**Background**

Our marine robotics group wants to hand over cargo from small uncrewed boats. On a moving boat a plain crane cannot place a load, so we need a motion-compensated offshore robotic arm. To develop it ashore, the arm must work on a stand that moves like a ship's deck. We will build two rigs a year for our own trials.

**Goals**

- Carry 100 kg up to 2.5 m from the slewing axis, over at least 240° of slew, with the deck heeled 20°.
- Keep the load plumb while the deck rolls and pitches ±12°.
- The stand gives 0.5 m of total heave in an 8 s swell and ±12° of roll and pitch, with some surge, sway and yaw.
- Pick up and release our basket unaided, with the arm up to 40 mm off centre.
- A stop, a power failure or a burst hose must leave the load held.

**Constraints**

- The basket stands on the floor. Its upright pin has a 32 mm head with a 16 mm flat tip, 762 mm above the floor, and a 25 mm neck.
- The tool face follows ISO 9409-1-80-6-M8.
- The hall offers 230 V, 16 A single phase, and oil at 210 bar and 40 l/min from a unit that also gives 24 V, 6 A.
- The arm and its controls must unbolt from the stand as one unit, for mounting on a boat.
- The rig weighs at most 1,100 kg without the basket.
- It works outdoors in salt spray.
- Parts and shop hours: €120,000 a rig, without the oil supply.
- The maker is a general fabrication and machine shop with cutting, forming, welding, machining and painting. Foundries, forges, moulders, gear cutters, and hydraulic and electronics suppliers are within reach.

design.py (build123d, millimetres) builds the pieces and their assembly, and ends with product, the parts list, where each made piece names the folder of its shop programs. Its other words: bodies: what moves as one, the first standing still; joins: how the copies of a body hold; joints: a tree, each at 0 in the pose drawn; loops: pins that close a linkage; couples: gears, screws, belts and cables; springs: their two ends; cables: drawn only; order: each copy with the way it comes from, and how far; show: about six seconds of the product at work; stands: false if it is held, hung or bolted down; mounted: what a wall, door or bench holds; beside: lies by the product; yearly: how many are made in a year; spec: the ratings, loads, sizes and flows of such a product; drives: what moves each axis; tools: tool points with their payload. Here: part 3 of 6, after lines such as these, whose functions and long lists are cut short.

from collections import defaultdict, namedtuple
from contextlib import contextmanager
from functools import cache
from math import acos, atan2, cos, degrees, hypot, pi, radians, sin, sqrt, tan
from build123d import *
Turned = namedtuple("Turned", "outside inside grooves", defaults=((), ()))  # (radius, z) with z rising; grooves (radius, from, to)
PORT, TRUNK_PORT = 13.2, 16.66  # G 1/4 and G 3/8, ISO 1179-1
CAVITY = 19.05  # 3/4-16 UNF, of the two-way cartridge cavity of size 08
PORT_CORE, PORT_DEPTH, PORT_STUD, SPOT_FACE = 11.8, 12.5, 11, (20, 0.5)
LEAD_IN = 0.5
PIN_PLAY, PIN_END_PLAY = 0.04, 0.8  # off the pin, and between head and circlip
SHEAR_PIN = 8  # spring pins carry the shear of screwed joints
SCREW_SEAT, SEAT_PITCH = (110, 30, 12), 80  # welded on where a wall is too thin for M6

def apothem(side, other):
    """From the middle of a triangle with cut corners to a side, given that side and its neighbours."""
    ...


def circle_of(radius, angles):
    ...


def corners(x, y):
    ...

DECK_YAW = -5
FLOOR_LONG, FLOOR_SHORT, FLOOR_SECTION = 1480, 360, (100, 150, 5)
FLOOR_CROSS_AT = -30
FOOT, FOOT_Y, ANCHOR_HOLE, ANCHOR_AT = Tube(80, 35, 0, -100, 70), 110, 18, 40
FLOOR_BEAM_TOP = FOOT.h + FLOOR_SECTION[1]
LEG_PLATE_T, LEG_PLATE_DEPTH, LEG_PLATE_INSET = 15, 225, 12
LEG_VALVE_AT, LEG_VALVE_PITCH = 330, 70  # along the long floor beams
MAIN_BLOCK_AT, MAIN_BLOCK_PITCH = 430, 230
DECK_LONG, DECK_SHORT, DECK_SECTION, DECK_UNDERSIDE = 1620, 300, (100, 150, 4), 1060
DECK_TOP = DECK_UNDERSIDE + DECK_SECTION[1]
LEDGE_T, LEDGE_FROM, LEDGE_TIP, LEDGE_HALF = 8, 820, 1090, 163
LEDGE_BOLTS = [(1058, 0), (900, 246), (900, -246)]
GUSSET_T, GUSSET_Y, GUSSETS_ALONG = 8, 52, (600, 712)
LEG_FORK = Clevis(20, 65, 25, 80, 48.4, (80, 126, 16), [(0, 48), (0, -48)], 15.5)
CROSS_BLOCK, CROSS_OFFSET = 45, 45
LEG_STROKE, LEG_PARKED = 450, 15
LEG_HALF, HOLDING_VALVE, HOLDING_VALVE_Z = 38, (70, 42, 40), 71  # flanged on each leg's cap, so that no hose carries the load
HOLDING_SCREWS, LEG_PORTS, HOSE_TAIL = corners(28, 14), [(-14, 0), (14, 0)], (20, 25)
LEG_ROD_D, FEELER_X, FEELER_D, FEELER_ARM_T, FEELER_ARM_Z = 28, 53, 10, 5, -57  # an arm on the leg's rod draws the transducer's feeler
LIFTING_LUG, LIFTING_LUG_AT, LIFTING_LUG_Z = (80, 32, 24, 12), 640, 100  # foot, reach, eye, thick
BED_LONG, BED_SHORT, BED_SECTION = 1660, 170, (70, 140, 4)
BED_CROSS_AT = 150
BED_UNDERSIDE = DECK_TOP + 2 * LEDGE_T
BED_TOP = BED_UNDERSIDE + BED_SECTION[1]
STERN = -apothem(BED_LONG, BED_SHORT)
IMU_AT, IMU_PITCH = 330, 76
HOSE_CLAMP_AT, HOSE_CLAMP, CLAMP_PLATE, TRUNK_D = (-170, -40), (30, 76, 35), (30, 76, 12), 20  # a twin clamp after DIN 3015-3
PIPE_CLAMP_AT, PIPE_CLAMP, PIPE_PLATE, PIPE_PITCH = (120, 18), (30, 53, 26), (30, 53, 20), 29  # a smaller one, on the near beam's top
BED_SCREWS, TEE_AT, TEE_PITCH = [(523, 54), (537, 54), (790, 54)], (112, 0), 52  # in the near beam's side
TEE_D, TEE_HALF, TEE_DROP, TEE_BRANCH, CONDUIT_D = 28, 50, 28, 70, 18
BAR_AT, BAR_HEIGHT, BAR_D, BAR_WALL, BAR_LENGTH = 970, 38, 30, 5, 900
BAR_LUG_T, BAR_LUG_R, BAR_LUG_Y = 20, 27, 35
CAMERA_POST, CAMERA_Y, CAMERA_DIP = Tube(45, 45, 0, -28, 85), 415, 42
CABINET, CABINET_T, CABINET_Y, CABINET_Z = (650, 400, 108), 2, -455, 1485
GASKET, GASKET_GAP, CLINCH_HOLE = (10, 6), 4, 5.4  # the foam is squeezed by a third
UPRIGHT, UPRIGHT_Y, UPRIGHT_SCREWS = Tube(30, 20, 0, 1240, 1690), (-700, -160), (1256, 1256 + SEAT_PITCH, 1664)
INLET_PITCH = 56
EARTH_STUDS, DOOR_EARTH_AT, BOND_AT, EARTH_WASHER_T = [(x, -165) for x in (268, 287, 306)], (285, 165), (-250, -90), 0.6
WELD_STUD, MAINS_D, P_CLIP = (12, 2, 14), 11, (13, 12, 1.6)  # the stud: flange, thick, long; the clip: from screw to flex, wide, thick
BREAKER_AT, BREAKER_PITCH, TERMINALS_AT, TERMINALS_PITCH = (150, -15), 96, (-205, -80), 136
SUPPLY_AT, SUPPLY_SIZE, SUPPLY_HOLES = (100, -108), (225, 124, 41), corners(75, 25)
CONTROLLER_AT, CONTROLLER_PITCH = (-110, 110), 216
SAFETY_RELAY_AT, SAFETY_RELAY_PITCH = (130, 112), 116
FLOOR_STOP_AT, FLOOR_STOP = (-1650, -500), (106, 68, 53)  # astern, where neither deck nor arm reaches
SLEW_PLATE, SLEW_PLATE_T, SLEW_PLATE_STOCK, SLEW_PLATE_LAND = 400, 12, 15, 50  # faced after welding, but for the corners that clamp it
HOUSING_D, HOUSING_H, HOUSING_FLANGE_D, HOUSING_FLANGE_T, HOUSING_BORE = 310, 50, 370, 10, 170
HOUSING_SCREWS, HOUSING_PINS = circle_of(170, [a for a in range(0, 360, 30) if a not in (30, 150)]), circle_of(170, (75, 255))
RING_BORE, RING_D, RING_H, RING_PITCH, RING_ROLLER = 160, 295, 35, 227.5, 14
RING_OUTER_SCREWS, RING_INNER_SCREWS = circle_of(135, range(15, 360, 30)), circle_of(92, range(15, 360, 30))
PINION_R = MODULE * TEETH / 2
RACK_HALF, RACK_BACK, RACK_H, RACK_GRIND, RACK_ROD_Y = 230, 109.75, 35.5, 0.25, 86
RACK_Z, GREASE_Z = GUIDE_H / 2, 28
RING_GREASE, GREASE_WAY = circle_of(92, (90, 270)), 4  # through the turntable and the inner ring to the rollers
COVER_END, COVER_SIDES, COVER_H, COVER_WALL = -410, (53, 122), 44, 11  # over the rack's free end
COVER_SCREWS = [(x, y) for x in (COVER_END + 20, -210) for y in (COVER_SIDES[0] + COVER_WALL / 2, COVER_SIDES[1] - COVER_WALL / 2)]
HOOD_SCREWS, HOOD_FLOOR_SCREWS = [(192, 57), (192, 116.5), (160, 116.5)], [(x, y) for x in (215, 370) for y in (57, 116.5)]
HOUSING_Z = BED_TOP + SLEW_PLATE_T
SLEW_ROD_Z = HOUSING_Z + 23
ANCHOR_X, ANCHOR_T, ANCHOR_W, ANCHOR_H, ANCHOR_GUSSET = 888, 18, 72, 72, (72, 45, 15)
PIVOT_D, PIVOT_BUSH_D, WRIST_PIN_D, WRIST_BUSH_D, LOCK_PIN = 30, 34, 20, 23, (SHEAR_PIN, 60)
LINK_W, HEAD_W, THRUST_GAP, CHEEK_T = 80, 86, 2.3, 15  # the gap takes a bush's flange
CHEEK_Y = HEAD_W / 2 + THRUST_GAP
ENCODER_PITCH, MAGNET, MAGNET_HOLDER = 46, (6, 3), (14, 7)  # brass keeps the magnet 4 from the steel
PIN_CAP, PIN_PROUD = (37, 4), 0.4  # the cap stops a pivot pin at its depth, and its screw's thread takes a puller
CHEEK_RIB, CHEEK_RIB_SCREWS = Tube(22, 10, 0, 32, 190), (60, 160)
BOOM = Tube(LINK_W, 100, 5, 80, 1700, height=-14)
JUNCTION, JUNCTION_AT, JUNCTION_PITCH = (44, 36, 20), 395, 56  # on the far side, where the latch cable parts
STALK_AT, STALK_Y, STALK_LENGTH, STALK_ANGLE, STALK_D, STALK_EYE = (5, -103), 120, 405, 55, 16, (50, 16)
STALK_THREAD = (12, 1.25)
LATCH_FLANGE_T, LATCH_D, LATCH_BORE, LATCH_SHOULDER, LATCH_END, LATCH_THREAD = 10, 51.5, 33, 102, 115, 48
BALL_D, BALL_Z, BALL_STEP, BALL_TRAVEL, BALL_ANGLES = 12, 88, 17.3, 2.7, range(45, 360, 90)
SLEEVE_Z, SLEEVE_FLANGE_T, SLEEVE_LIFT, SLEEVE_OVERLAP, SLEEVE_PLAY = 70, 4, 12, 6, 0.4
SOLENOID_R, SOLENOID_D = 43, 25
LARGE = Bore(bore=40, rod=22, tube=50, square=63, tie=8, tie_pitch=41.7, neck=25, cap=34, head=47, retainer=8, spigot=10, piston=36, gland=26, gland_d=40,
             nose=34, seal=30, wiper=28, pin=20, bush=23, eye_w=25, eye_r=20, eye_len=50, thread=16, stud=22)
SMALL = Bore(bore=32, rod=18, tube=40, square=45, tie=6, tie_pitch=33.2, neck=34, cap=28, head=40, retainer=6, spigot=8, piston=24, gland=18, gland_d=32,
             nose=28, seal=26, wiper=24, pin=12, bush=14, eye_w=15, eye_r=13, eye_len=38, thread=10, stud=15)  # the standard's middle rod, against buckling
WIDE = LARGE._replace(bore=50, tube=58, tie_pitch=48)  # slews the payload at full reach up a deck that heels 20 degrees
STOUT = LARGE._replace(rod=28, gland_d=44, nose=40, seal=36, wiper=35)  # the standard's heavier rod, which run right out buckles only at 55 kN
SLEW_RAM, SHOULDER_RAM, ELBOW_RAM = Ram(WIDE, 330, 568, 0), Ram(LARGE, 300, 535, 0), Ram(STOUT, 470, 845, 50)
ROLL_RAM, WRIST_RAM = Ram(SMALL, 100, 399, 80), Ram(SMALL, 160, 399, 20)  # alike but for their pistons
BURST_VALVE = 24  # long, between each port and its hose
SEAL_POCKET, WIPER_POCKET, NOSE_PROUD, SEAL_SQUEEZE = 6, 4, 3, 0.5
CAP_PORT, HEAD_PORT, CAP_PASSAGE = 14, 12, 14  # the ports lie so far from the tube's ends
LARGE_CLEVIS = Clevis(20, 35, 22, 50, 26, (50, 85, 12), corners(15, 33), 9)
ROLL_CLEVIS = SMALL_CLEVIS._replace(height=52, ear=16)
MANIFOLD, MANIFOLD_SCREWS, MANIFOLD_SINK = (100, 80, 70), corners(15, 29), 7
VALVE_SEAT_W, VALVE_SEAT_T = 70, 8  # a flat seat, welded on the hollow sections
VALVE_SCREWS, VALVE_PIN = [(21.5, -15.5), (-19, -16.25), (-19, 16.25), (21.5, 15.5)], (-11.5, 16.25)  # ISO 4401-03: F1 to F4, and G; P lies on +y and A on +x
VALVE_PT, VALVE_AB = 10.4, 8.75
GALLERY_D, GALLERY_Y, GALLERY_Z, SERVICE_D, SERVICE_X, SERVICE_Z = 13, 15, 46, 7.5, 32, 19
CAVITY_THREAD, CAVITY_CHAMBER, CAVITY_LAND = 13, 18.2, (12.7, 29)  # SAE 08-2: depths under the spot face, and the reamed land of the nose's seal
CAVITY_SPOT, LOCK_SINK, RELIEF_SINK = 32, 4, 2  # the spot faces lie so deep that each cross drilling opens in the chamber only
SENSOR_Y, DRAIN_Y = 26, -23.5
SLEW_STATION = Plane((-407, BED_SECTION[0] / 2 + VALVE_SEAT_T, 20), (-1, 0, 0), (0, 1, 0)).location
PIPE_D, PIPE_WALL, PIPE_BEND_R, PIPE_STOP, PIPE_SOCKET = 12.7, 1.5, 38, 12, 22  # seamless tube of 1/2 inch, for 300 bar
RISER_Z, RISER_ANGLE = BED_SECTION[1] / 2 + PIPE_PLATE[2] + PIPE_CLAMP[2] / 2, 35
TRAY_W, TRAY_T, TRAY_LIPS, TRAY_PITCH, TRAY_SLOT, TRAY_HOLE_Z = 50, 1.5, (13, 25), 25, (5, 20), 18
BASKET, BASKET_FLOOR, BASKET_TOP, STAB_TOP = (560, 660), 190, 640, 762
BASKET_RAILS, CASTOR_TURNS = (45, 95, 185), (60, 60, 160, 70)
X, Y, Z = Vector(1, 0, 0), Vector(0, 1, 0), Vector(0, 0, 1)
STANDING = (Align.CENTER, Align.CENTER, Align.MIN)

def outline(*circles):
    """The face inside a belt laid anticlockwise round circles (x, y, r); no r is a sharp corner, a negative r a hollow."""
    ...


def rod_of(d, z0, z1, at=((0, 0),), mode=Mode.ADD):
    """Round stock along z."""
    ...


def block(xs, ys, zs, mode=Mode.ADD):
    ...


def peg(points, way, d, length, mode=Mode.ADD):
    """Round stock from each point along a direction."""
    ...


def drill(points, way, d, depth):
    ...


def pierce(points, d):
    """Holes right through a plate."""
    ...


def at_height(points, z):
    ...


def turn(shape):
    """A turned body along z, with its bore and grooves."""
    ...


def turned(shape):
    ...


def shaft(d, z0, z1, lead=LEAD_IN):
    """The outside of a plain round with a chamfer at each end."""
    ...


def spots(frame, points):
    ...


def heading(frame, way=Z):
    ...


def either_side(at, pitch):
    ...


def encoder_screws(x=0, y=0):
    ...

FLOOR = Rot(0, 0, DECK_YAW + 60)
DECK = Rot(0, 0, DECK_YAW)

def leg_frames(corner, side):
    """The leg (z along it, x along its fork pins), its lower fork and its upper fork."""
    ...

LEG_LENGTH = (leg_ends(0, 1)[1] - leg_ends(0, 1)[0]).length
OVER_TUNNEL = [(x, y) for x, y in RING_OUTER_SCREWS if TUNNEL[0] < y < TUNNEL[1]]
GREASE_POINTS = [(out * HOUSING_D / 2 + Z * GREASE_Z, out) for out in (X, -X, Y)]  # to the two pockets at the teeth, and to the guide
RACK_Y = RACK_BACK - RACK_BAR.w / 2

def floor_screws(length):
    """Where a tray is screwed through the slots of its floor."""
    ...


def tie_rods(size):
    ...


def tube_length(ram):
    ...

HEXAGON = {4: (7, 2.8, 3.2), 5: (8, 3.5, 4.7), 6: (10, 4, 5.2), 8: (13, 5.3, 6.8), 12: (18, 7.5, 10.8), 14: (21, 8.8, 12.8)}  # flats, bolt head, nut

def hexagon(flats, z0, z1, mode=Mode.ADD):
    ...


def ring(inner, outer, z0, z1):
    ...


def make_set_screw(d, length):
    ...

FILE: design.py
def make_ring_outer():
    p, v, middle = RING_PITCH / 2 + 0.25, RING_ROLLER * 0.7, RING_H / 2
    with BuildPart() as outer:
        turn(Turned(shaft(RING_D, 0, RING_H, 1.5), [(p, 0), (p, middle - v), (p + v, middle), (p, middle + v), (p, RING_H)]))
        pierce(RING_OUTER_SCREWS, 11)
        drill(at_height(RING_OUTER_SCREWS, RING_H), -Z, 17.5, 10.8)
    return outer.part


def make_ring_inner():
    p, v, middle = RING_PITCH / 2, RING_ROLLER * 0.7, RING_H / 2
    with BuildPart() as inner:
        turn(Turned([(p - 0.25, 0), (p - 0.25, middle - v), (p, middle - v), (p + v, middle), (p, middle + v), (p - 0.25, middle + v), (p - 0.25, RING_H)], [(RING_BORE / 2, 0), (RING_BORE / 2, RING_H)]))
        pierce(RING_INNER_SCREWS, 10)
        for x, y in RING_GREASE:
            drill([(x, y, RING_H)], -Z, GREASE_WAY, middle + GREASE_WAY / 2)
            drill([(x, y, middle)], Vector(x, y, 0), GREASE_WAY - 1, RING_H)
    return inner.part


def make_encoder():
    with BuildPart() as encoder:
        turn(Turned([(29, 0), (29, 6), (18, 6), (18, 22), (16, 24), (8, 24), (8, 38)]))
        rod_of(34, 0, 2, mode=Mode.SUBTRACT)
        pierce(encoder_screws(), 4.5)
    return encoder.part


def make_servo_valve():
    with BuildPart() as valve:
        block((-36, 60), (-23, 23), (0, 50))
        block((-30, 58), (-31, 31), (50, 118))  # electronics
        fillet(valve.edges().filter_by(Axis.Y).filter_by(lambda e: e.length > 60), 6)
        for y in (-31, 30):
            block((-14, 42), (y, y + 1), (62, 108), Mode.SUBTRACT)  # rating plate's recess
        peg([(-36, 0, 25)], -X, 44, 75)  # solenoid
        peg([(-111, 0, 25)], -X, 30, 25)  # spool transducer
        peg([(-30, 0, 84)], -X, 27, 62)  # 6 + PE plug
        peg([(58, y, z) for y, z in VALVE_SOCKETS], X, 14, 20)  # M12 plugs
        pierce(VALVE_SCREWS, 5.5)
        drill(at_height(VALVE_SCREWS, 21), Z, 9.5, 100)
        rod_of(3, -3, 0, [VALVE_PIN])
        drill([(0, VALVE_PT, 0), (0, -VALVE_PT, 0), (VALVE_AB, 0, 0), (-VALVE_AB, 0, 0)], Z, 6, 12)
    return valve.part


VALVE_SOCKETS = [(-16, 100), (16, 100), (-16, 68), (16, 68)]


CARTRIDGE_NECK = 3.4  # from the hexagon to the thread


def cartridge():
    """What lies in a size 08 cavity, with its O-ring as squeezed, and its hexagon."""
    nose, tip, thread_r = CAVITY_LAND[0] / 2 - 0.02, 1.5 - CAVITY_LAND[1], CAVITY / 2
    o_ring = [(8.3, -2.4), (9.4, -2.4), (9.9, -1.3), (9.7, 0)]
    turn(Turned([(nose - LEAD_IN, tip), (nose, tip + LEAD_IN), (nose, 1 - CAVITY_CHAMBER), (7.5, 1 - CAVITY_CHAMBER), (7.5, -PORT_STUD),
                 (thread_r, -PORT_STUD), (thread_r, -CARTRIDGE_NECK), *o_ring]))
    hexagon(22, 0, 7)


def make_lock_valve():
    with BuildPart() as valve:
        cartridge()
        turn(Turned([(17, 7), (17, 43), (8, 43), (8, 50)]))
    return valve.part


def make_relief_valve():
    with BuildPart() as valve:
        cartridge()
        turn(Turned([(10, 7), (10, 26), (7, 26), (7, 34)]))
    return valve.part


def make_pressure_sensor():
    with BuildPart() as sensor:
        rod_of(10, -8, 0)
        hexagon(14, 0, 7)
        turn(Turned([(7, 7), (7, 32), (6, 32), (6, 48)]))
    return sensor.part


HOSE_UNION, TRUNK_UNION, WRIST_UNION = (PORT, 19, 16, 34, 7), (TRUNK_PORT, 22, 23, 45, 10), (TRUNK_PORT, 22, 19, 45, 7)  # thread, flats, ferrule, long, bore


def make_hose_union(stud, flats, ferrule, length, bore):
    with BuildPart() as union:
        rod_of(stud, -PORT_STUD, 0)
        hexagon(flats, 0, 14)
        rod_of(ferrule, 14, length)
        pierce([(0, 0)], bore)
    return union.part


def ferrule_nut(z):
    """The nut over the two ferrules that are swaged on a pipe, whose end lies at z."""
    rod_of(19, z - 2, z + 4)
    hexagon(TRUNK_UNION[1], z + 4, z + PIPE_SOCKET)
    rod_of(PIPE_D, z, z + PIPE_SOCKET, mode=Mode.SUBTRACT)
    pierce([(0, 0)], TRUNK_UNION[4])


def make_pipe_union():
    with BuildPart() as union:
        rod_of(TRUNK_PORT, -PORT_STUD, 0)
        hexagon(TRUNK_UNION[1], 0, PIPE_STOP - 2)
        ferrule_nut(PIPE_STOP)
    return union.part


def make_pipe_hose_end():
    _, flats, ferrule, length, _ = TRUNK_UNION
    with BuildPart() as end:
        rod_of(ferrule, -length, -PIPE_STOP)
        hexagon(flats, -PIPE_STOP, -2)
        ferrule_nut(0)
    return end.part


TRUNK_OUTLET, TRUNK_LEAN = (58, 42), 25  # along and above the port; from upright toward the column


def make_trunk_elbow():
    (stud, flats, ferrule, _, bore), (reach, high) = TRUNK_UNION, TRUNK_OUTLET
    with BuildPart() as elbow:
        with BuildLine(Plane.XZ) as path:
            FilletPolyline((0, -PORT_STUD), (0, high), (reach, high), radius=18)
        with BuildSketch(Plane.XY.offset(-PORT_STUD)) as section:
            Circle(bore / 2 + 2)
            Circle(bore / 2, mode=Mode.SUBTRACT)
        sweep(section.sketch, path.line)
        rod_of(stud, -PORT_STUD, 0)
        hexagon(flats, 0, 22)
        peg([(reach, 0, high)], -X, ferrule, 31)
        drill([(reach, 0, high)], -X, bore, 31)
        rod_of(bore, -PORT_STUD, 22, mode=Mode.SUBTRACT)
    return elbow.part


def make_burst_valve():
    with BuildPart() as valve:
        turn(Turned([(PORT / 2, -PORT_STUD), (PORT / 2, 0), (9.4, 0), (9.4, 2)]))
        hexagon(19, 2, BURST_VALVE)
        drill([(0, 0, BURST_VALVE)], -Z, PORT, PORT_DEPTH)
        pierce([(0, 0)], 7)
    return valve.part


def make_hose_elbow():
    with BuildPart() as elbow:
        rod_of(PORT, -PORT_STUD, 0)
        hexagon(19, 0, 6)
        turn(Turned(shaft(17, 6, 25, 2)))
        peg([(0, 0, ELBOW_OUTLET[1])], X, 15, ELBOW_OUTLET[0])
        drill([(0, 0, -PORT_STUD)], Z, 7, PORT_STUD + ELBOW_OUTLET[1] + 4)
        drill([(0, 0, ELBOW_OUTLET[1])], X, 6, ELBOW_OUTLET[0])
    return elbow.part


ELBOW_OUTLET = (36, 15)


def make_port_plug():
    with BuildPart() as plug:
        rod_of(TRUNK_PORT, -PORT_STUD, 0)
        rod_of(22, 0, 3)
        hexagon(8, -3, 3, Mode.SUBTRACT)
    return plug.part


def make_twin_clamp(size, pitch, bore):
    with BuildPart() as clamp:
        Box(*size, align=STANDING)
        fillet(clamp.edges().filter_by(Axis.Z), 3)
        drill([(-size[0], side * pitch / 2, size[2] / 2) for side in (-1, 1)], X, bore, 2 * size[0])
        pierce([(0, 0)], 8.5)
    return clamp.part


def make_conduit_tee():
    """On a foot, with its branch on +y."""
    middle = Vector(0, -TEE_DROP, TEE_D / 2 + 2)
    with BuildPart() as tee:
        block((-TEE_PITCH / 2 - 8, TEE_PITCH / 2 + 8), (-TEE_DROP - 8, 8), (0, FLANGE_OF_UNITS))
        for way, length in ((X, TEE_HALF), (-X, TEE_HALF), (Y, TEE_BRANCH)):
            peg([middle], way, TEE_D - 3 * way.Y, length)
            peg([middle + way * (length - 15)], way, TEE_D + 3, 15)
        drill([middle - X * TEE_HALF], X, CONDUIT_D + 1, 2 * TEE_HALF)
        drill([middle], Y, 14, TEE_BRANCH)
        pierce(either_side((0, 0), TEE_PITCH), 5.5)
    return tee.part


def make_proximity_sensor():
    """Its face at z = 0."""
    with BuildPart() as sensor:
        rod_of(8, 0, 30)
    return sensor.part


def make_lead_bung():
    """At its free size."""
    return turned(Turned([(5.8, -6), (6.5, -3), (6.5, 0), (8.5, 0), (8.5, 2)], [(2, -6), (2, 2)]))


def make_drain_plug():
    return make_set_screw(8, 8)


def make_buffer():
    with BuildPart() as buffer:
        rod_of(8, -12, 0)
        turn(Turned([(17, 0), (17, 10), (12, 28), (5, 38)]))
    return buffer.part


def make_stalk_eye():
    length, width = STALK_EYE
    with BuildPart() as eye:
        peg([(0, -width / 2, 0)], Y, 32, width)
        fillet(eye.edges().filter_by(GeomType.CIRCLE), 3)
        turn(Turned([(9, -length), (9, -25), (6, -10)]))
        hexagon(19, -length, 9 - length)
        drill([(0, -width, 0)], Y, 12.1, 2 * width)
        drill([(0, 0, -length)], Z, STALK_THREAD[0], 22)
    return eye.part


def make_solenoid():
    with BuildPart() as solenoid:
        rod_of(6, -8, 0)
        turn(Turned(shaft(SOLENOID_D, 0, 46, 1)))
        rod_of(8.2, 6, 46, mode=Mode.SUBTRACT)
    return solenoid.part


def make_solenoid_plunger():
    length = SLEEVE_Z - LATCH_FLANGE_T
    return turned(Turned([(4, 6 + SLEEVE_LIFT + 0.1), (4, length), (2, length), (2, length + 10)]))


def make_ball():
    with BuildPart() as ball:
        Sphere(BALL_D / 2)
    return ball.part


def leg_yoke(way):
    """The fork at each end of a simulator cylinder: its pin along y at the origin."""
    half, gap = LEG_FORK.width / 2, LEG_FORK.gap / 2
    extrude(Plane.XZ * outline(*[(-20, way * 48), (0, 0, 20), (20, way * 48)][::way]), amount=half, both=True)
    block((-30, 30), (-gap, gap), (-33, 33), Mode.SUBTRACT)
    drill([(0, -half, 0)], Y, LEG_FORK.pin, 2 * half)


LEG_SPAN = LEG_LENGTH - 2 * CROSS_OFFSET
LEG_CAP, LEG_FRONT = (48, 105), (LEG_SPAN - 141, LEG_SPAN - 81)
LEG_PORT_FACE = Plane((0, LEG_HALF, HOLDING_VALVE_Z), X, Y).location
TRANSDUCER_SCREWS = [(16, LEG_CAP[1] - 20), (-16, LEG_FRONT[1] - 15)]  # beside the feeler


def make_leg_barrel():
    with BuildPart() as cylinder:
        leg_yoke(1)
        for ends in (LEG_CAP, LEG_FRONT):
            block((-LEG_HALF, LEG_HALF), (-LEG_HALF, LEG_HALF), ends)
        rod_of(60, LEG_CAP[1], LEG_FRONT[0])
        rod_of(12, LEG_CAP[1], LEG_FRONT[1] + 8, corners(28, 28))
        rod_of(12, LEG_CAP[1] - 10, LEG_FRONT[0] + 15, [(0, 37)])  # pipe to the rod's side
        drill(spots(LEG_PORT_FACE, LEG_PORTS), -Y, 10, 20)
        drill(spots(LEG_PORT_FACE, HOLDING_SCREWS), -Y, 6, 13)
        rod_of(50, LEG_CAP[1], LEG_CAP[1] + LEG_STROKE + 70, mode=Mode.SUBTRACT)
        rod_of(LEG_ROD_D + 0.1, LEG_CAP[1], LEG_SPAN, mode=Mode.SUBTRACT)
        for side in (-1, 1):
            drill([(side * 38, side * y, z) for y, z in TRANSDUCER_SCREWS], -side * X, 5, 9)
    return cylinder.part


def make_holding_valve():
    wide, _, high = HOLDING_VALVE
    with BuildPart() as valve:
        Box(*HOLDING_VALVE, align=STANDING)
        fillet(valve.edges().filter_by(Axis.Z), 2)
        rod_of(HOSE_TAIL[0], high, high + HOSE_TAIL[1], LEG_PORTS)
        for side in (-1, 1):
            peg([(side * wide / 2, 0, high / 2)], side * X, 19, 14)  # the caps of its two cartridges
        pierce(HOLDING_SCREWS, 6.6)
        pierce(LEG_PORTS, 10)
    return valve.part


def make_leg_rod():
    """It is guided against turning, and carries the arm of the transducer's feeler."""
    back = LEG_CAP[1] + LEG_PARKED + 5 - LEG_SPAN
    with BuildPart() as rod:
        rod_of(LEG_ROD_D, back, -38)
        rod_of(49.9, back, back + 60)
        rod_of(40, FEELER_ARM_Z, -48.05)
        extrude(Pos(0, 0, FEELER_ARM_Z) * outline((0, 0, 22), (FEELER_X, 0, 9)), amount=FEELER_ARM_T)
        pierce([(FEELER_X, 0)], 5.5)
    return rod.part


def make_leg_swivel():
    """The yoke turns on the rod's end."""
    with BuildPart() as swivel:
        leg_yoke(-1)
        rod_of(LEG_ROD_D + 0.1, -48, -37.95, mode=Mode.SUBTRACT)
    return swivel.part


def make_leg_transducer():
    (_, low), (_, high) = TRANSDUCER_SCREWS
    with BuildPart() as transducer:
        block((FEELER_X - 15, FEELER_X + 15), (-15, 15), (low + 9, high - 9))
        fillet(transducer.edges().filter_by(Axis.Z), 8)
        block((38, 38 + FLANGE_OF_UNITS), (-12, 12), (low - 9, high + 9))
        for _, z in TRANSDUCER_SCREWS:
            block((38, 38 + FLANGE_OF_UNITS), (-23, 23), (z - 9, z + 9))
        drill([(38, y, z) for y, z in TRANSDUCER_SCREWS], X, 5.5, FLANGE_OF_UNITS)
        drill([(FEELER_X, 0, high - 9)], -Z, FEELER_D + 0.06, LEG_STROKE + 100)
    return transducer.part


def make_feeler():
    """The transducer's push rod, in the frame of the leg's rod."""
    with BuildPart() as feeler:
        rod_of(FEELER_D, FEELER_ARM_Z - LEG_STROKE - 110, FEELER_ARM_Z, [(FEELER_X, 0)])
        drill([(FEELER_X, 0, FEELER_ARM_Z)], -Z, 5, 12)
    return feeler.part


def cased_unit(size, pitch, hole, radius=3):
    """A box on a flange with two screw holes along x."""
    with BuildPart() as unit:
        Box(*size, align=STANDING)
        fillet(unit.edges().filter_by(Axis.Z), radius)
        Box(pitch + 3 * hole, min(size[1] - 2 * radius, 60), FLANGE_OF_UNITS, align=STANDING)
        pierce(either_side((0, 0), pitch), hole)
    return unit.part


FLANGE_OF_UNITS = 4


def make_leg_valve():
    with BuildPart() as valve:
        add(cased_unit((52, 76, 50), LEG_VALVE_PITCH, 5.5))
        rod_of(20, 50, 75, [(0, -18), (0, 18)])
    return valve.part


MAIN_BLOCK_SCREWS = corners(MAIN_BLOCK_PITCH / 2, SEAT_PITCH / 2)


def make_main_block():
    with BuildPart() as unit:
        Box(205, 190, 115, align=STANDING)
        fillet(unit.edges().filter_by(Axis.Z), 8)
        Box(MAIN_BLOCK_PITCH + SCREW_SEAT[1], SCREW_SEAT[0], FLANGE_OF_UNITS, align=STANDING)
        pierce(MAIN_BLOCK_SCREWS, 6.6)
    return unit.part


def make_inertial_unit():
    return cased_unit((60, 56, 36), IMU_PITCH, 4.5)


def make_junction_box():
    return cased_unit(JUNCTION, JUNCTION_PITCH, 4.5)


SUPPLY_TERMINALS = [(SUPPLY_SIZE[0] / 2 - 8.5, 9.5 * k - 50, 19.5) for k in range(9)]  # live, neutral, earth, three minus, three plus


def make_power_supply():
    x, y, high = SUPPLY_SIZE[0] / 2, SUPPLY_SIZE[1] / 2, SUPPLY_SIZE[2]
    with BuildPart() as supply:
        block((-x, x - 17), (-y, y), (0, high))
        block((-x, x), (-y, y), (0, 1.5))
        block((x - 17, x - 2), (2 - y, 32), (0, 17))
        peg(SUPPLY_TERMINALS, -Z, 6.6, 2.5)
        rod_of(60, high - 1, high, [(38 - x, 0)], Mode.SUBTRACT)  # fan
        drill(at_height(SUPPLY_HOLES, 0), Z, 4, 4.6)
    return supply.part


def make_controller():
    return cased_unit((200, 100, 70), CONTROLLER_PITCH, 4.5)


def make_breaker():
    with BuildPart() as breaker:
        add(cased_unit((80, 36, 44), BREAKER_PITCH, 4.5, 1))
        block((-22.5, 22.5), (-18, 18), (44, 66))
        block((2, 10), (-16, 16), (66, 74))  # toggle
    return breaker.part


def make_safety_relay():
    return cased_unit((100, 23, 90), SAFETY_RELAY_PITCH, 4.5, 1)


def make_floor_stop_box():
    with BuildPart() as box:
        Box(*FLOOR_STOP, align=STANDING)
        fillet(box.edges().filter_by(Axis.Z), 8)
        rod_of(29.5, FLOOR_STOP[2], FLOOR_STOP[2] + 11, either_side((0, 0), 44))  # the stop's collar, and the reset button
        peg([(FLOOR_STOP[0] / 2, 0, 22)], X, 20, 22)  # cable gland
    return box.part


def make_terminal_block():
    return cased_unit((120, 42, 46), TERMINALS_PITCH, 4.5, 1)


def make_door_gasket():
    """At its free thickness, round the inside of the door."""
    (wide, thick), outer = GASKET, [side - 1 for side in CABINET[:2]]
    with BuildPart() as gasket:
        with BuildSketch():
            RectangleRounded(*outer, 4)
            Rectangle(*[side - 2 * wide for side in outer], mode=Mode.SUBTRACT)
        extrude(amount=thick)
    return gasket.part


def make_camera_head():
    with BuildPart() as ball_head:
        rod_of(6, -10, 0)
        turn(Turned([(15, 0), (15, 20), (7, 26), (7, 30)]))
        with Locations((0, 0, 32)):
            Sphere(11)
        with Locations(CAMERA_ON_HEAD):
            block((-8, 8), (-8, 8), (-42, -20))
    return ball_head.part


CAMERA_ON_HEAD = Pos(0, 0, 32) * Rot(0, CAMERA_DIP, 0) * Pos(0, 0, 42)

def make_camera():
    with BuildPart() as camera:
        block((-50, 25), (-20, 20), (-20, 20))
        fillet(camera.edges().filter_by(Axis.X), 8)
        for side in (-1, 1):
            peg([(x, side * 20, 0) for x in (-18, 2)], side * Y, 5, 1)  # screw heads
    return camera.part


def make_camera_lens():
    with BuildPart() as lens:
        turn(Turned([(20, 0), (20, 44), (18, 44), (18, 50), (20, 50), (20, 66)]))
        rod_of(32, 61, 66, mode=Mode.SUBTRACT)
    return lens.part


def make_bar_plug():
    """At its free size."""
    r = BAR_D / 2 - BAR_WALL
    return turned(Turned([(r - 0.5, -12), (r + 0.4, -9), (r + 0.4, 0), (BAR_D / 2 + 1, 0), (BAR_D / 2 + 1, 3), (BAR_D / 2 - 2, 5)]))


def make_cable_gland(thread, cable):
    with BuildPart() as gland_body:
        rod_of(thread, -9, 0)
        hexagon(thread * 1.15 + 1.5, 0, 4)
        turn(Turned([(0.55 * thread + 1, 4), (0.55 * thread + 1, thread + 6), (cable / 2 + 2, thread + 10)]))
        pierce([(0, 0)], cable + 0.5)
    return gland_body.part


def make_lock_nut(thread):
    with BuildPart() as nut:
        hexagon(thread * 1.15 + 3, 0, 5)
        pierce([(0, 0)], thread)
    return nut.part


def make_stop_body():
    return turned(Turned([(11, -13), (11, 0), (14.75, 0), (14.75, 11)]))


def make_stop_head():
    with BuildPart() as mushroom:
        turn(Turned([(9, 11), (9, 20), (20, 20), (20, 39)]))
        fillet(mushroom.edges().group_by(Axis.Z)[-1], 9)
    return mushroom.part


def make_stop_nut():
    return ring(22, 29, -CABINET_T - 6, -CABINET_T)


def make_stop_contacts():
    with BuildPart() as contacts:
        block((-15, 15), (-15, 15), (-19, -13))
        block((-10, 10), (-19, 19), (-47, -19))
    return contacts.part


INLET_TILT, INLET_NOSE = Pos(0, 0, 36) * Rot(0, -75, 0), 38


def make_mains_inlet():
    with BuildPart() as inlet:
        add(cased_unit((42, 56, 62), INLET_PITCH, 4.5, 8), rotation=(0, 0, 90))
        with Locations(INLET_TILT):
            rod_of(48, 0, INLET_NOSE)
    return inlet.part


def make_earth_washer():
    with BuildPart() as washer:
        add(ring(5.3, 10, 0, EARTH_WASHER_T))
        with PolarLocations(5, 10):
            Box(2.4, 1, 2, mode=Mode.SUBTRACT)
    return washer.part


def make_earth_lug(length, thick, barrel_d):
    with BuildPart() as lug:
        extrude(outline((0, 0, 5), (2, length - 9), (-2, length - 9)), amount=thick)
        peg([(0, length - 10, barrel_d / 2)], Y, barrel_d, 10)
        pierce([(0, 0)], 5.3)
    return lug.part


def make_weld_stud():
    flange, thick, length = WELD_STUD
    return turned(Turned([(flange / 2, 0), (flange / 2, thick), (2.5, thick), (2.5, length - LEAD_IN), (2.5 - LEAD_IN, length)]))


def make_p_clip():
    """Closed on the flex, which runs along y."""
    reach, wide, thick = P_CLIP
    middle = [(reach, -wide / 2, MAINS_D / 2 + thick)]
    with BuildPart() as clip:
        extrude(outline((0, 0, wide / 2), (reach, -wide / 2), (reach, wide / 2)), amount=thick)
        peg(middle, Y, MAINS_D + 3.6, wide)
        drill(middle, Y, MAINS_D + 0.1, wide)
        pierce([(0, 0)], 5.3)
    return clip.part


def make_strap_buckle():
    with BuildPart() as buckle:
        Box(64, 28, 16)
        fillet(buckle.edges().filter_by(Axis.Y), 6)
        with GridLocations(36, 0, 2, 1):
            Box(14, 22, 16, mode=Mode.SUBTRACT)
        drill([(-32, 0, 0)], X, 6.2, 64)
    return buckle.part


def make_mains_collar():
    return ring(44, 56, 0, 28)


def make_mains_plug():
    return turned(Turned([(22, 0), (22, 55), (16, 85), (16, 110)]))


# What the arm works on


def make_basket():
    x, y = BASKET[0] / 2, BASKET[1] / 2
    with BuildPart() as basket:
        with BuildSketch(Plane.YZ.offset(x - 20)) as side:
            with Locations((0, (BASKET_FLOOR + BASKET_TOP) / 2)):
                RectangleRounded(2 * y, BASKET_TOP - BASKET_FLOOR, 60)
            with Locations((0, BASKET_FLOOR + 85)), GridLocations(y - 15, 0, 2, 1):
                RectangleRounded(y - 45, 100, 25, mode=Mode.SUBTRACT)
            with Locations((0, BASKET_TOP - 160)), GridLocations(y - 15, 0, 2, 1):
                RectangleRounded(y - 45, 245, 35, mode=Mode.SUBTRACT)
        extrude(amount=20)
        mirror(about=Plane.YZ)
        peg([(10 - x, side * (y - 18), BASKET_FLOOR + z) for side in (-1, 1) for z in BASKET_RAILS], X, 24, 2 * x - 20)
        block((10 - x, x - 10), (60 - y, y - 60), (BASKET_FLOOR, BASKET_FLOOR + 12))
        block((10 - x, x - 10), (-170, 170), (BASKET_TOP - 22, BASKET_TOP - 4))
        screws = [(along, BASKET_TOP - 18) for along in range(-150, 151, 60)] + [(end * (y - 18), BASKET_FLOOR + z) for end in (-1, 1) for z in BASKET_RAILS]
        for end in (-1, 1):
            peg([(end * x, along, z) for along, z in screws], end * X, 12, 4)
            rod_of(12, BASKET_TOP - 4, BASKET_TOP, [(end * (x - 55), along) for along in range(-135, 136, 90)])
    return basket.part


def make_stab_pin():
    base = BASKET_TOP - 4
    with BuildPart() as pin:
        turn(Turned([(55, base), (55, base + 6), (26, base + 6), (16, base + 70), (12.5, STAB_TOP - 34), (12.5, STAB_TOP - 26), (16, STAB_TOP - 20), (16, STAB_TOP - 10), (8, STAB_TOP)]))
        rod_of(12, base + 6, base + 10, circle_of(42, range(0, 360, 60)))  # screw heads
    return pin.part


def make_payload_case():
    with BuildPart() as case:
        bottom = BASKET_TOP - 232
        block((-175, 175), (-240, 120), (bottom, BASKET_TOP - 22))
        fillet(case.edges(), 28)
        block((-48, 48), (-240, 120), (bottom, bottom + 48), Mode.SUBTRACT)
        with BuildSketch(Plane((0, -60, bottom + 72))) as seam:
            Rectangle(360, 370)
            RectangleRounded(346, 356, 26, mode=Mode.SUBTRACT)
        extrude(seam.sketch, amount=3, mode=Mode.SUBTRACT)
    return case.part


def make_dolly():
    with BuildPart() as dolly:
        block((-BASKET[0] / 2, BASKET[0] / 2), (-BASKET[1] / 2, BASKET[1] / 2), (BASKET_FLOOR - 60, BASKET_FLOOR))
    return dolly.part


def make_castor():
    with BuildPart() as castor:
        peg([(0, -18, 55)], Y, 110, 36)
        fillet(castor.edges().filter_by(GeomType.CIRCLE), 8)
        top = BASKET_FLOOR - 60
        for y in (-21, 24):  # the fork's cheeks
            extrude(Plane.XZ.offset(-y) * outline((0, 55, 12), (34, top - 12), (-26, top - 12)), amount=3, dir=-Y)
        peg([(0, -29, 55)], Y, 14, 58)
        rod_of(76, top - 14, top - 4)
        block((-46, 46), (-40, 40), (top - 4, top))
    return castor.part


def make_marker():
    return turned(Turned([(4, 0), (4, 95), (18, 100), (32, 112), (32, 126), (26, 130)]))


# Layout: every copy with its place, body and joins, in the order of assembly

PLACES, BODIES, JOINS, JOINTS, LOOPS, ORDER = defaultdict(list), defaultdict(list), [], [], [], []
BENCHES = [ORDER]
WORLD, FLIP, EDGEWISE = Location(), Rot(180, 0, 0), Rot(90, 0, 0)


def xyz(vector):
    return [round(v, 4) + 0 for v in vector]


def facing(point, way, x=None):
    return Plane(point, x_dir=x, z_dir=way).location


def place(body, piece, *places):
    names = [f"{piece}-{len(PLACES[piece]) + k + 1}" for k in range(len(places))]
    PLACES[piece] += places
    BODIES[body] += names
    return names


def put(names, way, travel):
    BENCHES[-1].append({"put": names, "from": xyz(way), "travel": travel})


def fit(body, piece, at, way=Z, travel=80, **joins):
    """One copy, which comes along a direction of its own frame."""
    (name,) = place(body, piece, at)
    put([name], heading(at, way), travel)
    JOINS.extend([name, other, kind] for kind, others in joins.items() for other in ([others] if isinstance(others, str) else others))
    return name


def fit_all(body, piece, frame, points, z=0, travel=70, **joins):
    """Several alike on one face, in one step."""
    names = place(body, piece, *[frame * Pos(x, y, z) for x, y in points])
    put(names, heading(frame), travel)
    JOINS.extend([name, other, kind] for kind, other in joins.items() for name in names)
    return names


def fit_in_fork(body, piece, at, half_gap, open_side, fork):
    """A flanged bush, which comes in between a fork's cheeks and is pressed outward."""
    (name,) = place(body, piece, at)
    BENCHES[-1].append({"put": [name], "path": [xyz(heading(at) * half_gap), xyz(open_side * 80)]})
    JOINS.append([name, fork, "press"])


def fit_unit(way, travel, *parts):
    """The parts of one bought unit."""
    names = [place(*part)[0] for part in parts]
    put(names, way, travel)
    return names


@contextmanager
def group(name, way, travel):
    BENCHES.append([])
    yield
    ORDER.append({"group": name, "steps": BENCHES.pop()})
    put(["@" + name], way, travel)


def joint(name, kind, on, moves, at, way, span, **more):
    JOINTS.append({"name": name, "type": kind, "on": on, "moves": moves, "at": xyz(at.position), "axis": xyz(heading(at, way)), "range": span, **more})


def loop(first, second, at, way):
    LOOPS.append({"between": [first, second], "at": xyz(at.position), "axis": xyz(heading(at, way))})


def side_plate(frame, at, y, thickness):
    """A plate in the arm's plane, with its inner face at y."""
    return frame * Pos(at[0], y + thickness if y > 0 else y, at[1]) * EDGEWISE


def centred_plate(frame, at, thickness, y=0):
    return frame * Pos(at[0], y + thickness / 2, at[1]) * EDGEWISE


def beam_at(frame, angle, x, z):
    return frame * Rot(0, 0, angle) * Pos(x, 0, z) * Rot(0, 0, -90)


def ring_frame(body, frame, long, short, section, underside, long_beams, short_beams, let_in=None):
    """Six mitred beams, welded into a ring; gives their names and places by the angle at which they face. let_in: a piece between the first two."""
    beams = {}
    for k, angle in enumerate(range(0, 360, 60)):
        piece, reach = (long_beams[k // 2], apothem(long, short)) if k % 2 else (short_beams[k // 2], apothem(short, long))
        at = beam_at(frame, angle, reach - section[0] / 2, underside + section[1] / 2)
        neighbours = [beams[a][0] for a in {angle - 60, (angle + 60) % 360} if a in beams]
        if let_in and k == 1:
            neighbours = fit(body, let_in, at, travel=200, weld=neighbours)
        beams[angle] = fit(body, piece, at, travel=200, weld=neighbours), at
    return {a: beam[0] for a, beam in beams.items()}, {a: beam[1] for a, beam in beams.items()}


def at_corner(beams, angle):
    return [beams[(angle + turn) % 360] for turn in (0, -60, 60)]


def pinned(body, piece, size, at, way=X, **joins):
    """A headed pin through a fork, and its circlip."""
    head_at = at * facing(way * (size.width / 2), way)
    fit(body, piece, head_at, travel=size.width + 20, **joins)
    fit(body, f"Circlip {size.pin}", head_at * Pos(0, 0, -size.width - PIN_END_PLAY - 0.05) * FLIP * Rot(0, 0, 90), travel=15)


def encoder(body, at):
    fit(body, "Encoder", at)
    fit_all(body, "Cap screw M4x12", at, encoder_screws(), 6)
    return at


def magnet(body, at, host):
    """In its holder, flush with the end of a shaft."""
    holder = fit(body, "Magnet holder", at * Pos(0, 0, -MAGNET_HOLDER[1]), glue=host)
    fit(body, "Encoder magnet", at * Pos(0, 0, -MAGNET[1]), glue=holder)


def pivot(name, body, piece, shape, at, host, lock_at=0):
    """A pivot pin with its magnet and its cap, and the spring pin that locks it."""
    start, end = shape.outside[0][1], shape.outside[-1][1]
    with group(f"{name} pin", heading(at, -Z), end - start + 10):
        pin = fit(body, piece, at)
        magnet(body, at * Pos(0, 0, end), pin)
        fit(body, "Pin cap", at * Pos(0, 0, start) * FLIP)
        fit(body, "Stainless cap screw M8x16", at * Pos(0, 0, start - PIN_CAP[1]) * FLIP)
    fit(body, "Spring pin 8x60", at * facing((LOCK_PIN[1] / 2, 0, lock_at), X), press=[host, pin])


def shear_pins(body, length, frame, points, z, *through):
    """Spring pins, driven in flush."""
    for x, y in points:
        fit(body, f"Spring pin {SHEAR_PIN}x{length}", frame * Pos(x, y, z), travel=length + 30, press=through)


def valve_seat(body, station, tube):
    fit(body, "Valve seat", station * Pos(0, 0, -VALVE_SEAT_T), weld=tube)


def valve_station(body, at, unions=("Trunk union", "Trunk union")):
    """unions: in the galleries' ends on -x and on +x."""
    length, width, height = MANIFOLD
    with group(f"{body} manifold", heading(at), 120):
        fit(body, "Manifold", at)
        fit_all(body, "Drain plug", at, either_side((0, DRAIN_Y), 2 * SERVICE_X), height - LEAD_IN)
        for side, union in zip((-1, 1), unions):
            end = at * facing((side * length / 2, 0, 0), side * X, side * Y)
            fit(body, "Lock valve", end * Pos(0, SERVICE_Z, -LOCK_SINK))
            fit(body, "Pressure sensor", end * Pos(side * SENSOR_Y, SERVICE_Z))
            lean = Rot(0, 0, 90 + TRUNK_LEAN if union == "Trunk elbow" else 0)
            put(place(body, union, *[end * Pos(y, GALLERY_Z) * lean for y in (-side * GALLERY_Y, side * GALLERY_Y)]), heading(end), 70)
            flank = at * facing((0, side * width / 2, 0), side * Y, -side * X)
            fit_all(body, "Hose union" if side > 0 else "Relief valve", flank, either_side((0, SERVICE_Z), 2 * SERVICE_X), 0 if side > 0 else -RELIEF_SINK)
    fit_all(body, "Cap screw M6x70", at, MANIFOLD_SCREWS, height - MANIFOLD_SINK)
    fit(body, "Servo valve", at * Pos(0, 0, height))
    fit_all(body, "Cap screw M5x30", at, VALVE_SCREWS, height + 21, 140)
    return at


def tie_rod_behind(size, anchored):
    return size.cap + ANCHOR_T + 12 if anchored else 2 * size.tie - 2


def tie_rod(ram, anchored=False):
    size = ram.size
    return size.tie, 5 * round((tie_rod_behind(size, anchored) + tube_length(ram) + size.head + size.retainer + HEXAGON[size.tie][2] + 4) / 5)


TIE_RODS = {"Slew": tie_rod(SLEW_RAM, anchored=True), "Shoulder": tie_rod(SHOULDER_RAM), "Elbow": tie_rod(ELBOW_RAM), "Small": tie_rod(WRIST_RAM)}
SERIES = {LARGE: 3 * ["Large"], SMALL: 3 * ["Small"], WIDE: ("Slew", "Slew", "Large"), STOUT: ("Large", "Elbow", "Elbow")}  # whose bore, head and gland
Actuator = namedtuple("Actuator", "barrel piston ports rod")


def cylinder(name, ram, kind, at, out, bodies, way, outlet, anchored=False, eye_series=None):
    """A tie-rod cylinder, its cap's face at the origin and its rod run out by so much."""
    size, length, (fixed, moving) = ram.size, tube_length(ram), bodies
    series, head_series, rod_series = SERIES[size]
    gland_at, piston_at = at * Pos(0, 0, length + size.head - size.gland), at * Pos(0, 0, size.spigot + out)
    front = length + size.head + size.retainer
    behind = tie_rod_behind(size, anchored)
    with group(f"{name} cylinder", way, 150):
        cap_ = fit(fixed, f"{series} cap", at)
        if not anchored:
            fit(fixed, f"{series} eye bush", at * facing((-size.eye_w / 2, 0, -size.cap - size.neck), X), press=cap_)
        fit(fixed, f"{series} O-ring", at * Pos(0, 0, size.spigot / 2))
        tube = fit(fixed, f"{kind} barrel", at)
        with group(f"{name} piston", heading(at), length + 20):
            piston_ = fit(moving, f"{name.title() if ram.collar else series} piston", piston_at)
            fit(moving, f"{series} piston seal", piston_at * Pos(0, 0, size.piston / 2), -Z)
            for z in (5, size.piston - 5):
                fit(moving, f"{series} guide ring", piston_at * Pos(0, 0, z), Z if z > 5 else -Z, 120)
            rod = fit(moving, f"{kind} piston rod", piston_at * Pos(0, 0, size.piston), travel=150, glue=piston_)
        over_rod = out + size.head + 140
        with group(f"{name} head", heading(at), over_rod):
            head_at = at * Pos(0, 0, length) * Rot(0, 180, 0)
            fit(fixed, f"{head_series} head", head_at)
            fit(fixed, f"{series} O-ring", head_at * Pos(0, 0, size.spigot / 2))
        with group(f"{name} gland", heading(at), over_rod):
            gland_ = fit(fixed, f"{rod_series} gland", gland_at)
            fit(fixed, f"{rod_series} O-ring", gland_at * Pos(0, 0, size.gland - 6))
            fit(fixed, f"{rod_series} rod seal", gland_at * Pos(0, 0, SEAL_POCKET) * FLIP, press=gland_)
            fit(fixed, f"{rod_series} wiper", gland_at * Pos(0, 0, size.gland + size.retainer + NOSE_PROUD - WIPER_POCKET), press=gland_)
        fit(fixed, f"{head_series} retainer", at * Pos(0, 0, front - size.retainer), travel=over_rod)
        fit_all(fixed, f"{kind} tie rod", at, tie_rods(size), TIE_RODS[kind][1] - behind, front + behind + 20)
        fit_all(fixed, f"Nut M{size.tie}", at, tie_rods(size), front)
        if not anchored:
            eye_at = at * Pos(0, 0, ram.closed + out - size.cap - size.neck)
            eye = fit(moving, f"{eye_series or series} rod eye", eye_at * facing((-size.eye_w / 2, 0, 0), X, Y), Y, glue=rod)
            fit(moving, f"{eye_series or series} eye bush", eye_at * facing((-size.eye_w / 2, 0, 0), X), press=eye)
        ports = [at * facing((0, size.square / 2 - SPOT_FACE[1] + BURST_VALVE, z), Y, way_out) for z, way_out in ((-CAP_PORT, outlet), (length + HEAD_PORT, -outlet if anchored else outlet))]
        for port_at in ports:
            fit(fixed, "Burst valve", port_at * Pos(0, 0, -BURST_VALVE))
            fit(fixed, "Hose elbow", port_at)
        if size is SMALL:
            fit_all(fixed, "Drain plug", at * facing((-size.square / 2, 0, 0), -X, Z), [(-CAP_PORT, 0), (length + HEAD_PORT, 0)], 2)
    return Actuator(tube, piston_, ports, rod)


def hinged_cylinder(name, ram, kind, foot, eye, across, links, way=None, outlet=X, eye_series=None):
    """A cylinder between two pins, with the joints of its loop."""
    size, span = ram.size, eye - foot
    at, bodies, out = facing(foot, span, across), (f"{name} barrel", f"{name} rod"), span.length - ram.closed
    joint(f"{name} cylinder pivot", "hinge", links[0], bodies[0], at, X, [-45, 45])
    joint(f"{name} stroke", "slide", *bodies, at * Pos(0, 0, span.length), Z, [round(-out, 2), round(ram.stroke - out, 2)])
    loop(bodies[1], links[1], at * Pos(0, 0, span.length), X)
    return cylinder(name, ram, kind, at * Pos(0, 0, size.cap + size.neck), out, bodies, way or heading(at), outlet, eye_series=eye_series)


def screwed_clevis(body, size, at, screw):
    clevis_ = fit(body, "Large clevis" if size is LARGE_CLEVIS else "Roll clevis" if size is ROLL_CLEVIS else "Small clevis", at)
    fit_all(body, screw, at, size.screws, size.base[2] - size.height)
    return clevis_


def leg_fork(body, at):
    fork = fit(body, "Leg fork", at)
    fit_all(body, "Hexagon bolt M14x30", at, LEG_FORK.screws, LEG_FORK.base[2] - LEG_FORK.height)
    return fork


def cross_block(body, at, way):
    with group(f"{body} block", heading(at, way), 80):
        block_ = fit(body, "Cross block", at)
        for x, across in ((0, Z), (0, -Z), (CROSS_OFFSET, Y), (CROSS_OFFSET, -Y)):
            fit(body, "Leg bush", at * facing(X * x + across * CROSS_BLOCK / 2, across), press=block_)


def sleeves(body, frame, points, tube):
    for x, z in points:
        fit(body, "Cheek sleeve", frame * Pos(x, 0, z) * EDGEWISE, travel=100, weld=tube)


def cheeks(body, piece, frame, points, ribbed=False):
    """The far one takes the encoder, and the near one has its holes blanked."""
    for side in (-1, 1):
        face = frame * facing((0, side * (CHEEK_Y + CHEEK_T), 0), side * Y, X)
        with group(f"{body} cheek {'near' if side < 0 else 'far'}", heading(frame, side * Y), 60):
            cheek_ = fit(body, piece, side_plate(frame, (0, 0), side * CHEEK_Y, CHEEK_T))
            fit(body, "Cheek bush", frame * facing((0, side * CHEEK_Y, 0), -side * Y), press=cheek_)
        fit_all(body, "Flange bolt M12x25", face, [(x, -side * z) for x, z in points])
        if side < 0:
            fit_all(body, "Button screw M4x8 with thread lock", face, encoder_screws())
        if ribbed:
            rib = face * Pos(0, -side * BOOM.height, CHEEK_RIB.h / 2)
            fit(body, "Cheek rib", rib)
            fit_all(body, "Stainless cap screw M6x25", rib, [(x, 0) for x in CHEEK_RIB_SCREWS], CHEEK_RIB.h / 2)


def flat_tray(body, piece, at, length):
    fit(body, piece, at)
    fit_all(body, "Button screw M4x8 with thread lock", at, [p[:2] for p in floor_screws(length)], TRAY_T)


# Floor frame
CORNERS = (0, 120, 240)
LEGS = [(corner, side) for corner in CORNERS for side in (-1, 1)]
FLOOR_BEAMS, FLOOR_BEAMS_AT = ring_frame("floor", FLOOR, FLOOR_LONG, FLOOR_SHORT, FLOOR_SECTION, FOOT.h, 3 * ["Floor long beam"], 3 * ["Floor short beam"])
FLOOR_CROSS = beam_at(FLOOR, 0, FLOOR_CROSS_AT, FOOT.h + FLOOR_SECTION[1] / 2)
floor_cross_ = fit("floor", "Floor cross beam", FLOOR_CROSS, travel=200, weld=[FLOOR_BEAMS[60], FLOOR_BEAMS[300]])
FEET = [fit("floor", "Floor foot", FLOOR * Rot(0, 0, corner) * Pos(apothem(FLOOR_SHORT, FLOOR_LONG), side * FOOT_Y, FOOT.h / 2), X, 150, weld=FLOOR_BEAMS[corner]) for corner, side in LEGS]
for corner in CORNERS:
    fit("floor", "Floor leg plate", FLOOR * Rot(0, 0, corner) * Pos(0, 0, FLOOR_BEAM_TOP), weld=at_corner(FLOOR_BEAMS, corner))
for corner, side in LEGS:
    beam = (corner + side * 60) % 360
    at = FLOOR_BEAMS_AT[beam] * facing((side * LIFTING_LUG_AT - LIFTING_LUG[3] / 2, FLOOR_SECTION[0] / 2, LIFTING_LUG_Z - FOOT.h - FLOOR_SECTION[1] / 2), X, Y)
    fit("floor", "Lifting lug", at, X, weld=FLOOR_BEAMS[beam])
MAIN_BLOCK = FLOOR_CROSS * Pos(MAIN_BLOCK_AT, 0, FLOOR_SECTION[1] / 2 + SCREW_SEAT[2])
for x, y in either_side((0, 0), MAIN_BLOCK_PITCH):
    fit("floor", "Screw seat", MAIN_BLOCK * Pos(x, y, -SCREW_SEAT[2]) * Rot(0, 0, 90), weld=floor_cross_)
fit("floor", "Main valve block", MAIN_BLOCK)
fit_all("floor", "Cap screw M6x12 with thread lock", MAIN_BLOCK, MAIN_BLOCK_SCREWS, FLANGE_OF_UNITS)
LEG_VALVES = [FLOOR_BEAMS_AT[(corner + side * 60) % 360] * Pos(side * LEG_VALVE_AT, 0, FLOOR_SECTION[1] / 2) for corner, side in LEGS]
for at in LEG_VALVES:
    fit("floor", "Leg valve", at)
    fit_all("floor", "Button screw M5x10 with thread lock", at, either_side((0, 0), LEG_VALVE_PITCH), FLANGE_OF_UNITS)

# Legs
LEG_CYLINDERS = []
for n, (corner, side) in enumerate(LEGS, 1):
    leg, lower, upper = leg_frames(corner, side)
    low, high = leg * Pos(0, 0, CROSS_OFFSET), leg * Pos(0, 0, LEG_LENGTH - CROSS_OFFSET)
    foot_, barrel_, rod_, swivel_, head_ = (f"leg {n} {part}" for part in ("foot", "barrel", "rod", "swivel", "head"))
    fork_ = leg_fork("floor", lower)
    cross_block(foot_, leg * facing((0, 0, 0), X, Z), X)
    pinned("floor", "Leg pin", LEG_FORK, lower, glue=fork_)
    outward, feeler = (end * Rot(0, 0, 90 + side * 90) for end in (low, high))
    LEG_CYLINDERS.append(fit_unit(heading(leg), 80, (barrel_, "Leg barrel", low), (rod_, "Leg rod", feeler), (swivel_, "Leg swivel", high)))
    fit_unit(heading(outward, X), 80, (barrel_, "Leg transducer", outward), (rod_, "Transducer feeler", feeler))
    fit_all(barrel_, "Button screw M5x10 with thread lock", outward * facing((38, 0, 0), X, Y), TRANSDUCER_SCREWS, FLANGE_OF_UNITS)
    fit(rod_, "Stainless button screw M5x16", feeler * Pos(FEELER_X, 0, FEELER_ARM_Z + FEELER_ARM_T))
    fit(barrel_, "Leg holding valve", low * LEG_PORT_FACE)
    fit_all(barrel_, "Cap screw M6x50", low * LEG_PORT_FACE, HOLDING_SCREWS, HOLDING_VALVE[2])
    pinned(barrel_, "Leg pin", LEG_FORK, low, Y, glue=LEG_CYLINDERS[-1][0])
    cross_block(head_, leg * facing((0, 0, LEG_LENGTH), X, -Z), -X)
    pinned(swivel_, "Leg pin", LEG_FORK, high, Y, glue=LEG_CYLINDERS[-1][2])
    joint(f"leg {n} pitch", "hinge", "floor", foot_, leg, X, [-35, 35])
    joint(f"leg {n} sway", "hinge", foot_, barrel_, low, Y, [-25, 25])
    joint(f"leg {n}", "slide", barrel_, rod_, high, Z, [-LEG_PARKED, LEG_STROKE - LEG_PARKED])
    joint(f"leg {n} twist", "hinge", rod_, swivel_, high * Pos(0, 0, -43), Z, [-30, 30])
    joint(f"leg {n} head sway", "hinge", swivel_, head_, high, Y, [-25, 25])
    if n == 1:
        joint("deck pitch", "hinge", head_, "deck", upper, X, [-35, 35])
    else:
        for end in (-20, 20):
            loop(head_, "deck", upper * Pos(end, 0, 0), X)

# Deck
DECK_NOSE, BED_NOSE = apothem(DECK_SHORT, DECK_LONG), apothem(BED_SHORT, BED_LONG)
with group("deck", Z, 150):
    DECK_BEAMS, DECK_BEAMS_AT = ring_frame("deck", DECK, DECK_LONG, DECK_SHORT, DECK_SECTION, DECK_UNDERSIDE, 3 * ["Deck long beam"], 3 * ["Deck short beam"])
    for corner in CORNERS:
        fit("deck", "Deck leg plate", DECK * Rot(0, 0, corner) * Pos(0, 0, DECK_UNDERSIDE - LEG_PLATE_T), -Z, weld=at_corner(DECK_BEAMS, corner))
        ledge_ = fit("deck", "Ledge", DECK * Rot(0, 0, corner) * Pos(0, 0, DECK_TOP), weld=at_corner(DECK_BEAMS, corner))
        for side in (-1, 1):
            for angle, x, y in [(corner, DECK_NOSE, side * GUSSET_Y)] + [(corner + side * 60, apothem(DECK_LONG, DECK_SHORT), -side * y) for y in GUSSETS_ALONG]:
                at = DECK * Rot(0, 0, angle) * Pos(x, y - GUSSET_T / 2, DECK_TOP) * Rot(-90, 0, 0)
                fit("deck", "Deck gusset", at, X, weld=[ledge_, DECK_BEAMS[angle % 360]])
    DECK_FORKS = [leg_fork("deck", leg_frames(corner, side)[2]) for corner, side in LEGS]
for (corner, side), fork_ in zip(LEGS, DECK_FORKS):
    pinned("deck", "Leg pin", LEG_FORK, leg_frames(corner, side)[2], -side * X, glue=fork_)

# Bed
with group("bed", Z, 80):
    BED_BEAMS, BED_BEAMS_AT = ring_frame("deck", DECK, BED_LONG, BED_SHORT, BED_SECTION, BED_UNDERSIDE, ["Bed far beam", "Bed long beam", "Bed near beam"],
                                         ["Nose block"] + 2 * ["Bed short beam"], "Anchor block")
    NEAR_BEAM, anchor_block_ = BED_BEAMS_AT[300], "Anchor block-1"
    FORE_BEAM, AFT_BEAM = (beam_at(DECK, 0, x, BED_TOP - BED_SECTION[1] / 2) for x in (BED_CROSS_AT, -BED_CROSS_AT))
    CROSS_BEAMS = [fit("deck", piece, at, travel=200, weld=[BED_BEAMS[60], BED_BEAMS[300]]) for piece, at in (("Bed fore beam", FORE_BEAM), ("Bed aft beam", AFT_BEAM))]
    for corner in CORNERS:
        ledge_ = fit("deck", "Bed ledge", DECK * Rot(0, 0, corner) * Pos(0, 0, BED_UNDERSIDE - LEDGE_T), -Z, weld=at_corner(BED_BEAMS, corner) + ([] if corner else [anchor_block_]))
        for side in (-1, 1):
            fit("deck", "Bed gusset", centred_plate(DECK * Rot(0, 0, corner), (BED_NOSE, BED_UNDERSIDE), GUSSET_T, side * GUSSET_Y), X, weld=[ledge_, BED_BEAMS[corner]])
    slew_plate_ = fit("deck", "Slew plate", DECK * Pos(0, 0, BED_TOP), weld=CROSS_BEAMS)
    valve_seat("deck", NEAR_BEAM * SLEW_STATION, BED_BEAMS[300])
    CLAMP = NEAR_BEAM * facing((HOSE_CLAMP_AT[0], BED_SECTION[0] / 2 + CLAMP_PLATE[2], HOSE_CLAMP_AT[1]), Y, -X)
    fit("deck", "Clamp plate", CLAMP * Pos(0, 0, -CLAMP_PLATE[2]), weld=BED_BEAMS[300])
    RISER_CLAMP = NEAR_BEAM * Pos(*PIPE_CLAMP_AT, RISER_Z - PIPE_CLAMP[2] / 2)
    fit("deck", "Pipe clamp plate", RISER_CLAMP * Pos(0, 0, -PIPE_PLATE[2]), weld=BED_BEAMS[300])
    for y in UPRIGHT_Y:
        for x, way in ((STERN, -X), (STERN + BED_SECTION[0], X)):
            fit("deck", "Screw seat", DECK * facing((x, y, UPRIGHT_SCREWS[0] + SEAT_PITCH / 2), way, Z), weld=BED_BEAMS[180])
    ANCHOR = DECK * facing((ANCHOR_X, RACK_ROD_Y, SLEW_ROD_Z), X, Y)
    anchor_ = fit("deck", "Slew anchor", ANCHOR, Y, weld=anchor_block_)
    fit("deck", "Anchor gusset", centred_plate(DECK, (ANCHOR_X + ANCHOR_T, BED_TOP), ANCHOR_GUSSET[2], RACK_ROD_Y), Y, weld=[anchor_, anchor_block_])
    BAR = DECK * Pos(BAR_AT, 0, BED_TOP + BAR_HEIGHT)
    for side in (-1, 1):
        fit("deck", "Bar lug", centred_plate(BAR, (0, 0), BAR_LUG_T, side * BAR_LUG_Y), Y, weld=BED_BEAMS[0])
    SLEW_ENCODER = encoder("deck", DECK * Pos(0, 0, BED_TOP) * FLIP)
for corner in CORNERS:
    fit_all("deck", "Hexagon bolt M12x30", DECK * Rot(0, 0, corner), LEDGE_BOLTS, BED_UNDERSIDE)
    fit_all("deck", "Nut M12", DECK * Rot(0, 0, corner) * FLIP, LEDGE_BOLTS, -DECK_TOP, 40)

# Slew
SLEW_RATIO = radians(PINION_R)  # mm of rack a degree
RACK = DECK * Pos(DECK_YAW * SLEW_RATIO, RACK_Y, HOUSING_Z + RACK_Z)
SLEW_CAP = DECK * facing((ANCHOR_X - WIDE.cap, RACK_ROD_Y, SLEW_ROD_Z), -X, -Z)
SLEW_OUT = SLEW_RAM.stroke / 2 - DECK_YAW * SLEW_RATIO
SLEW = cylinder("slew", SLEW_RAM, "Slew", SLEW_CAP, SLEW_OUT, ("deck", "rack"), heading(SLEW_CAP), Z, anchored=True)
fit_all("deck", "Nut M8", ANCHOR, tie_rods(WIDE), ANCHOR_T, 25)
fit("rack", "Rack", RACK, -X, glue=SLEW.rod)
HOUSING = DECK * Pos(0, 0, HOUSING_Z)
guide_ = fit("deck", "Rack guide", HOUSING, Y)
with group("pinion", Z, 120):
    pinion_ = fit("turntable", "Pinion", Pos(0, 0, HOUSING_Z))
    magnet("turntable", Pos(0, 0, BED_TOP) * FLIP, pinion_)
with group("slew housing", Z, 120):
    housing_ = fit("deck", "Slew housing", HOUSING, glue=guide_)
    fit_all("deck", "Thread insert", HOUSING, OVER_TUNNEL, HOUSING_H - LEAD_IN)
fit_all("deck", "Cap screw M10x20", DECK, HOUSING_SCREWS, HOUSING_Z + HOUSING_FLANGE_T)
shear_pins("deck", 20, DECK, HOUSING_PINS, HOUSING_Z + HOUSING_FLANGE_T, housing_, slew_plate_)
for at, out in GREASE_POINTS:
    fit("deck", "Grease nipple", HOUSING * facing(at, out))
fit("deck", "Rack cover", HOUSING)
fit("deck", "Rod hood", HOUSING)
fit_all("deck", "Stainless cap screw M5x55", HOUSING, COVER_SCREWS + HOOD_SCREWS, COVER_H)
HOOD_UNDERSIDE = HOUSING * Pos(0, 0, -SLEW_PLATE_T)
fit("deck", "Hood floor", HOOD_UNDERSIDE, -Z)
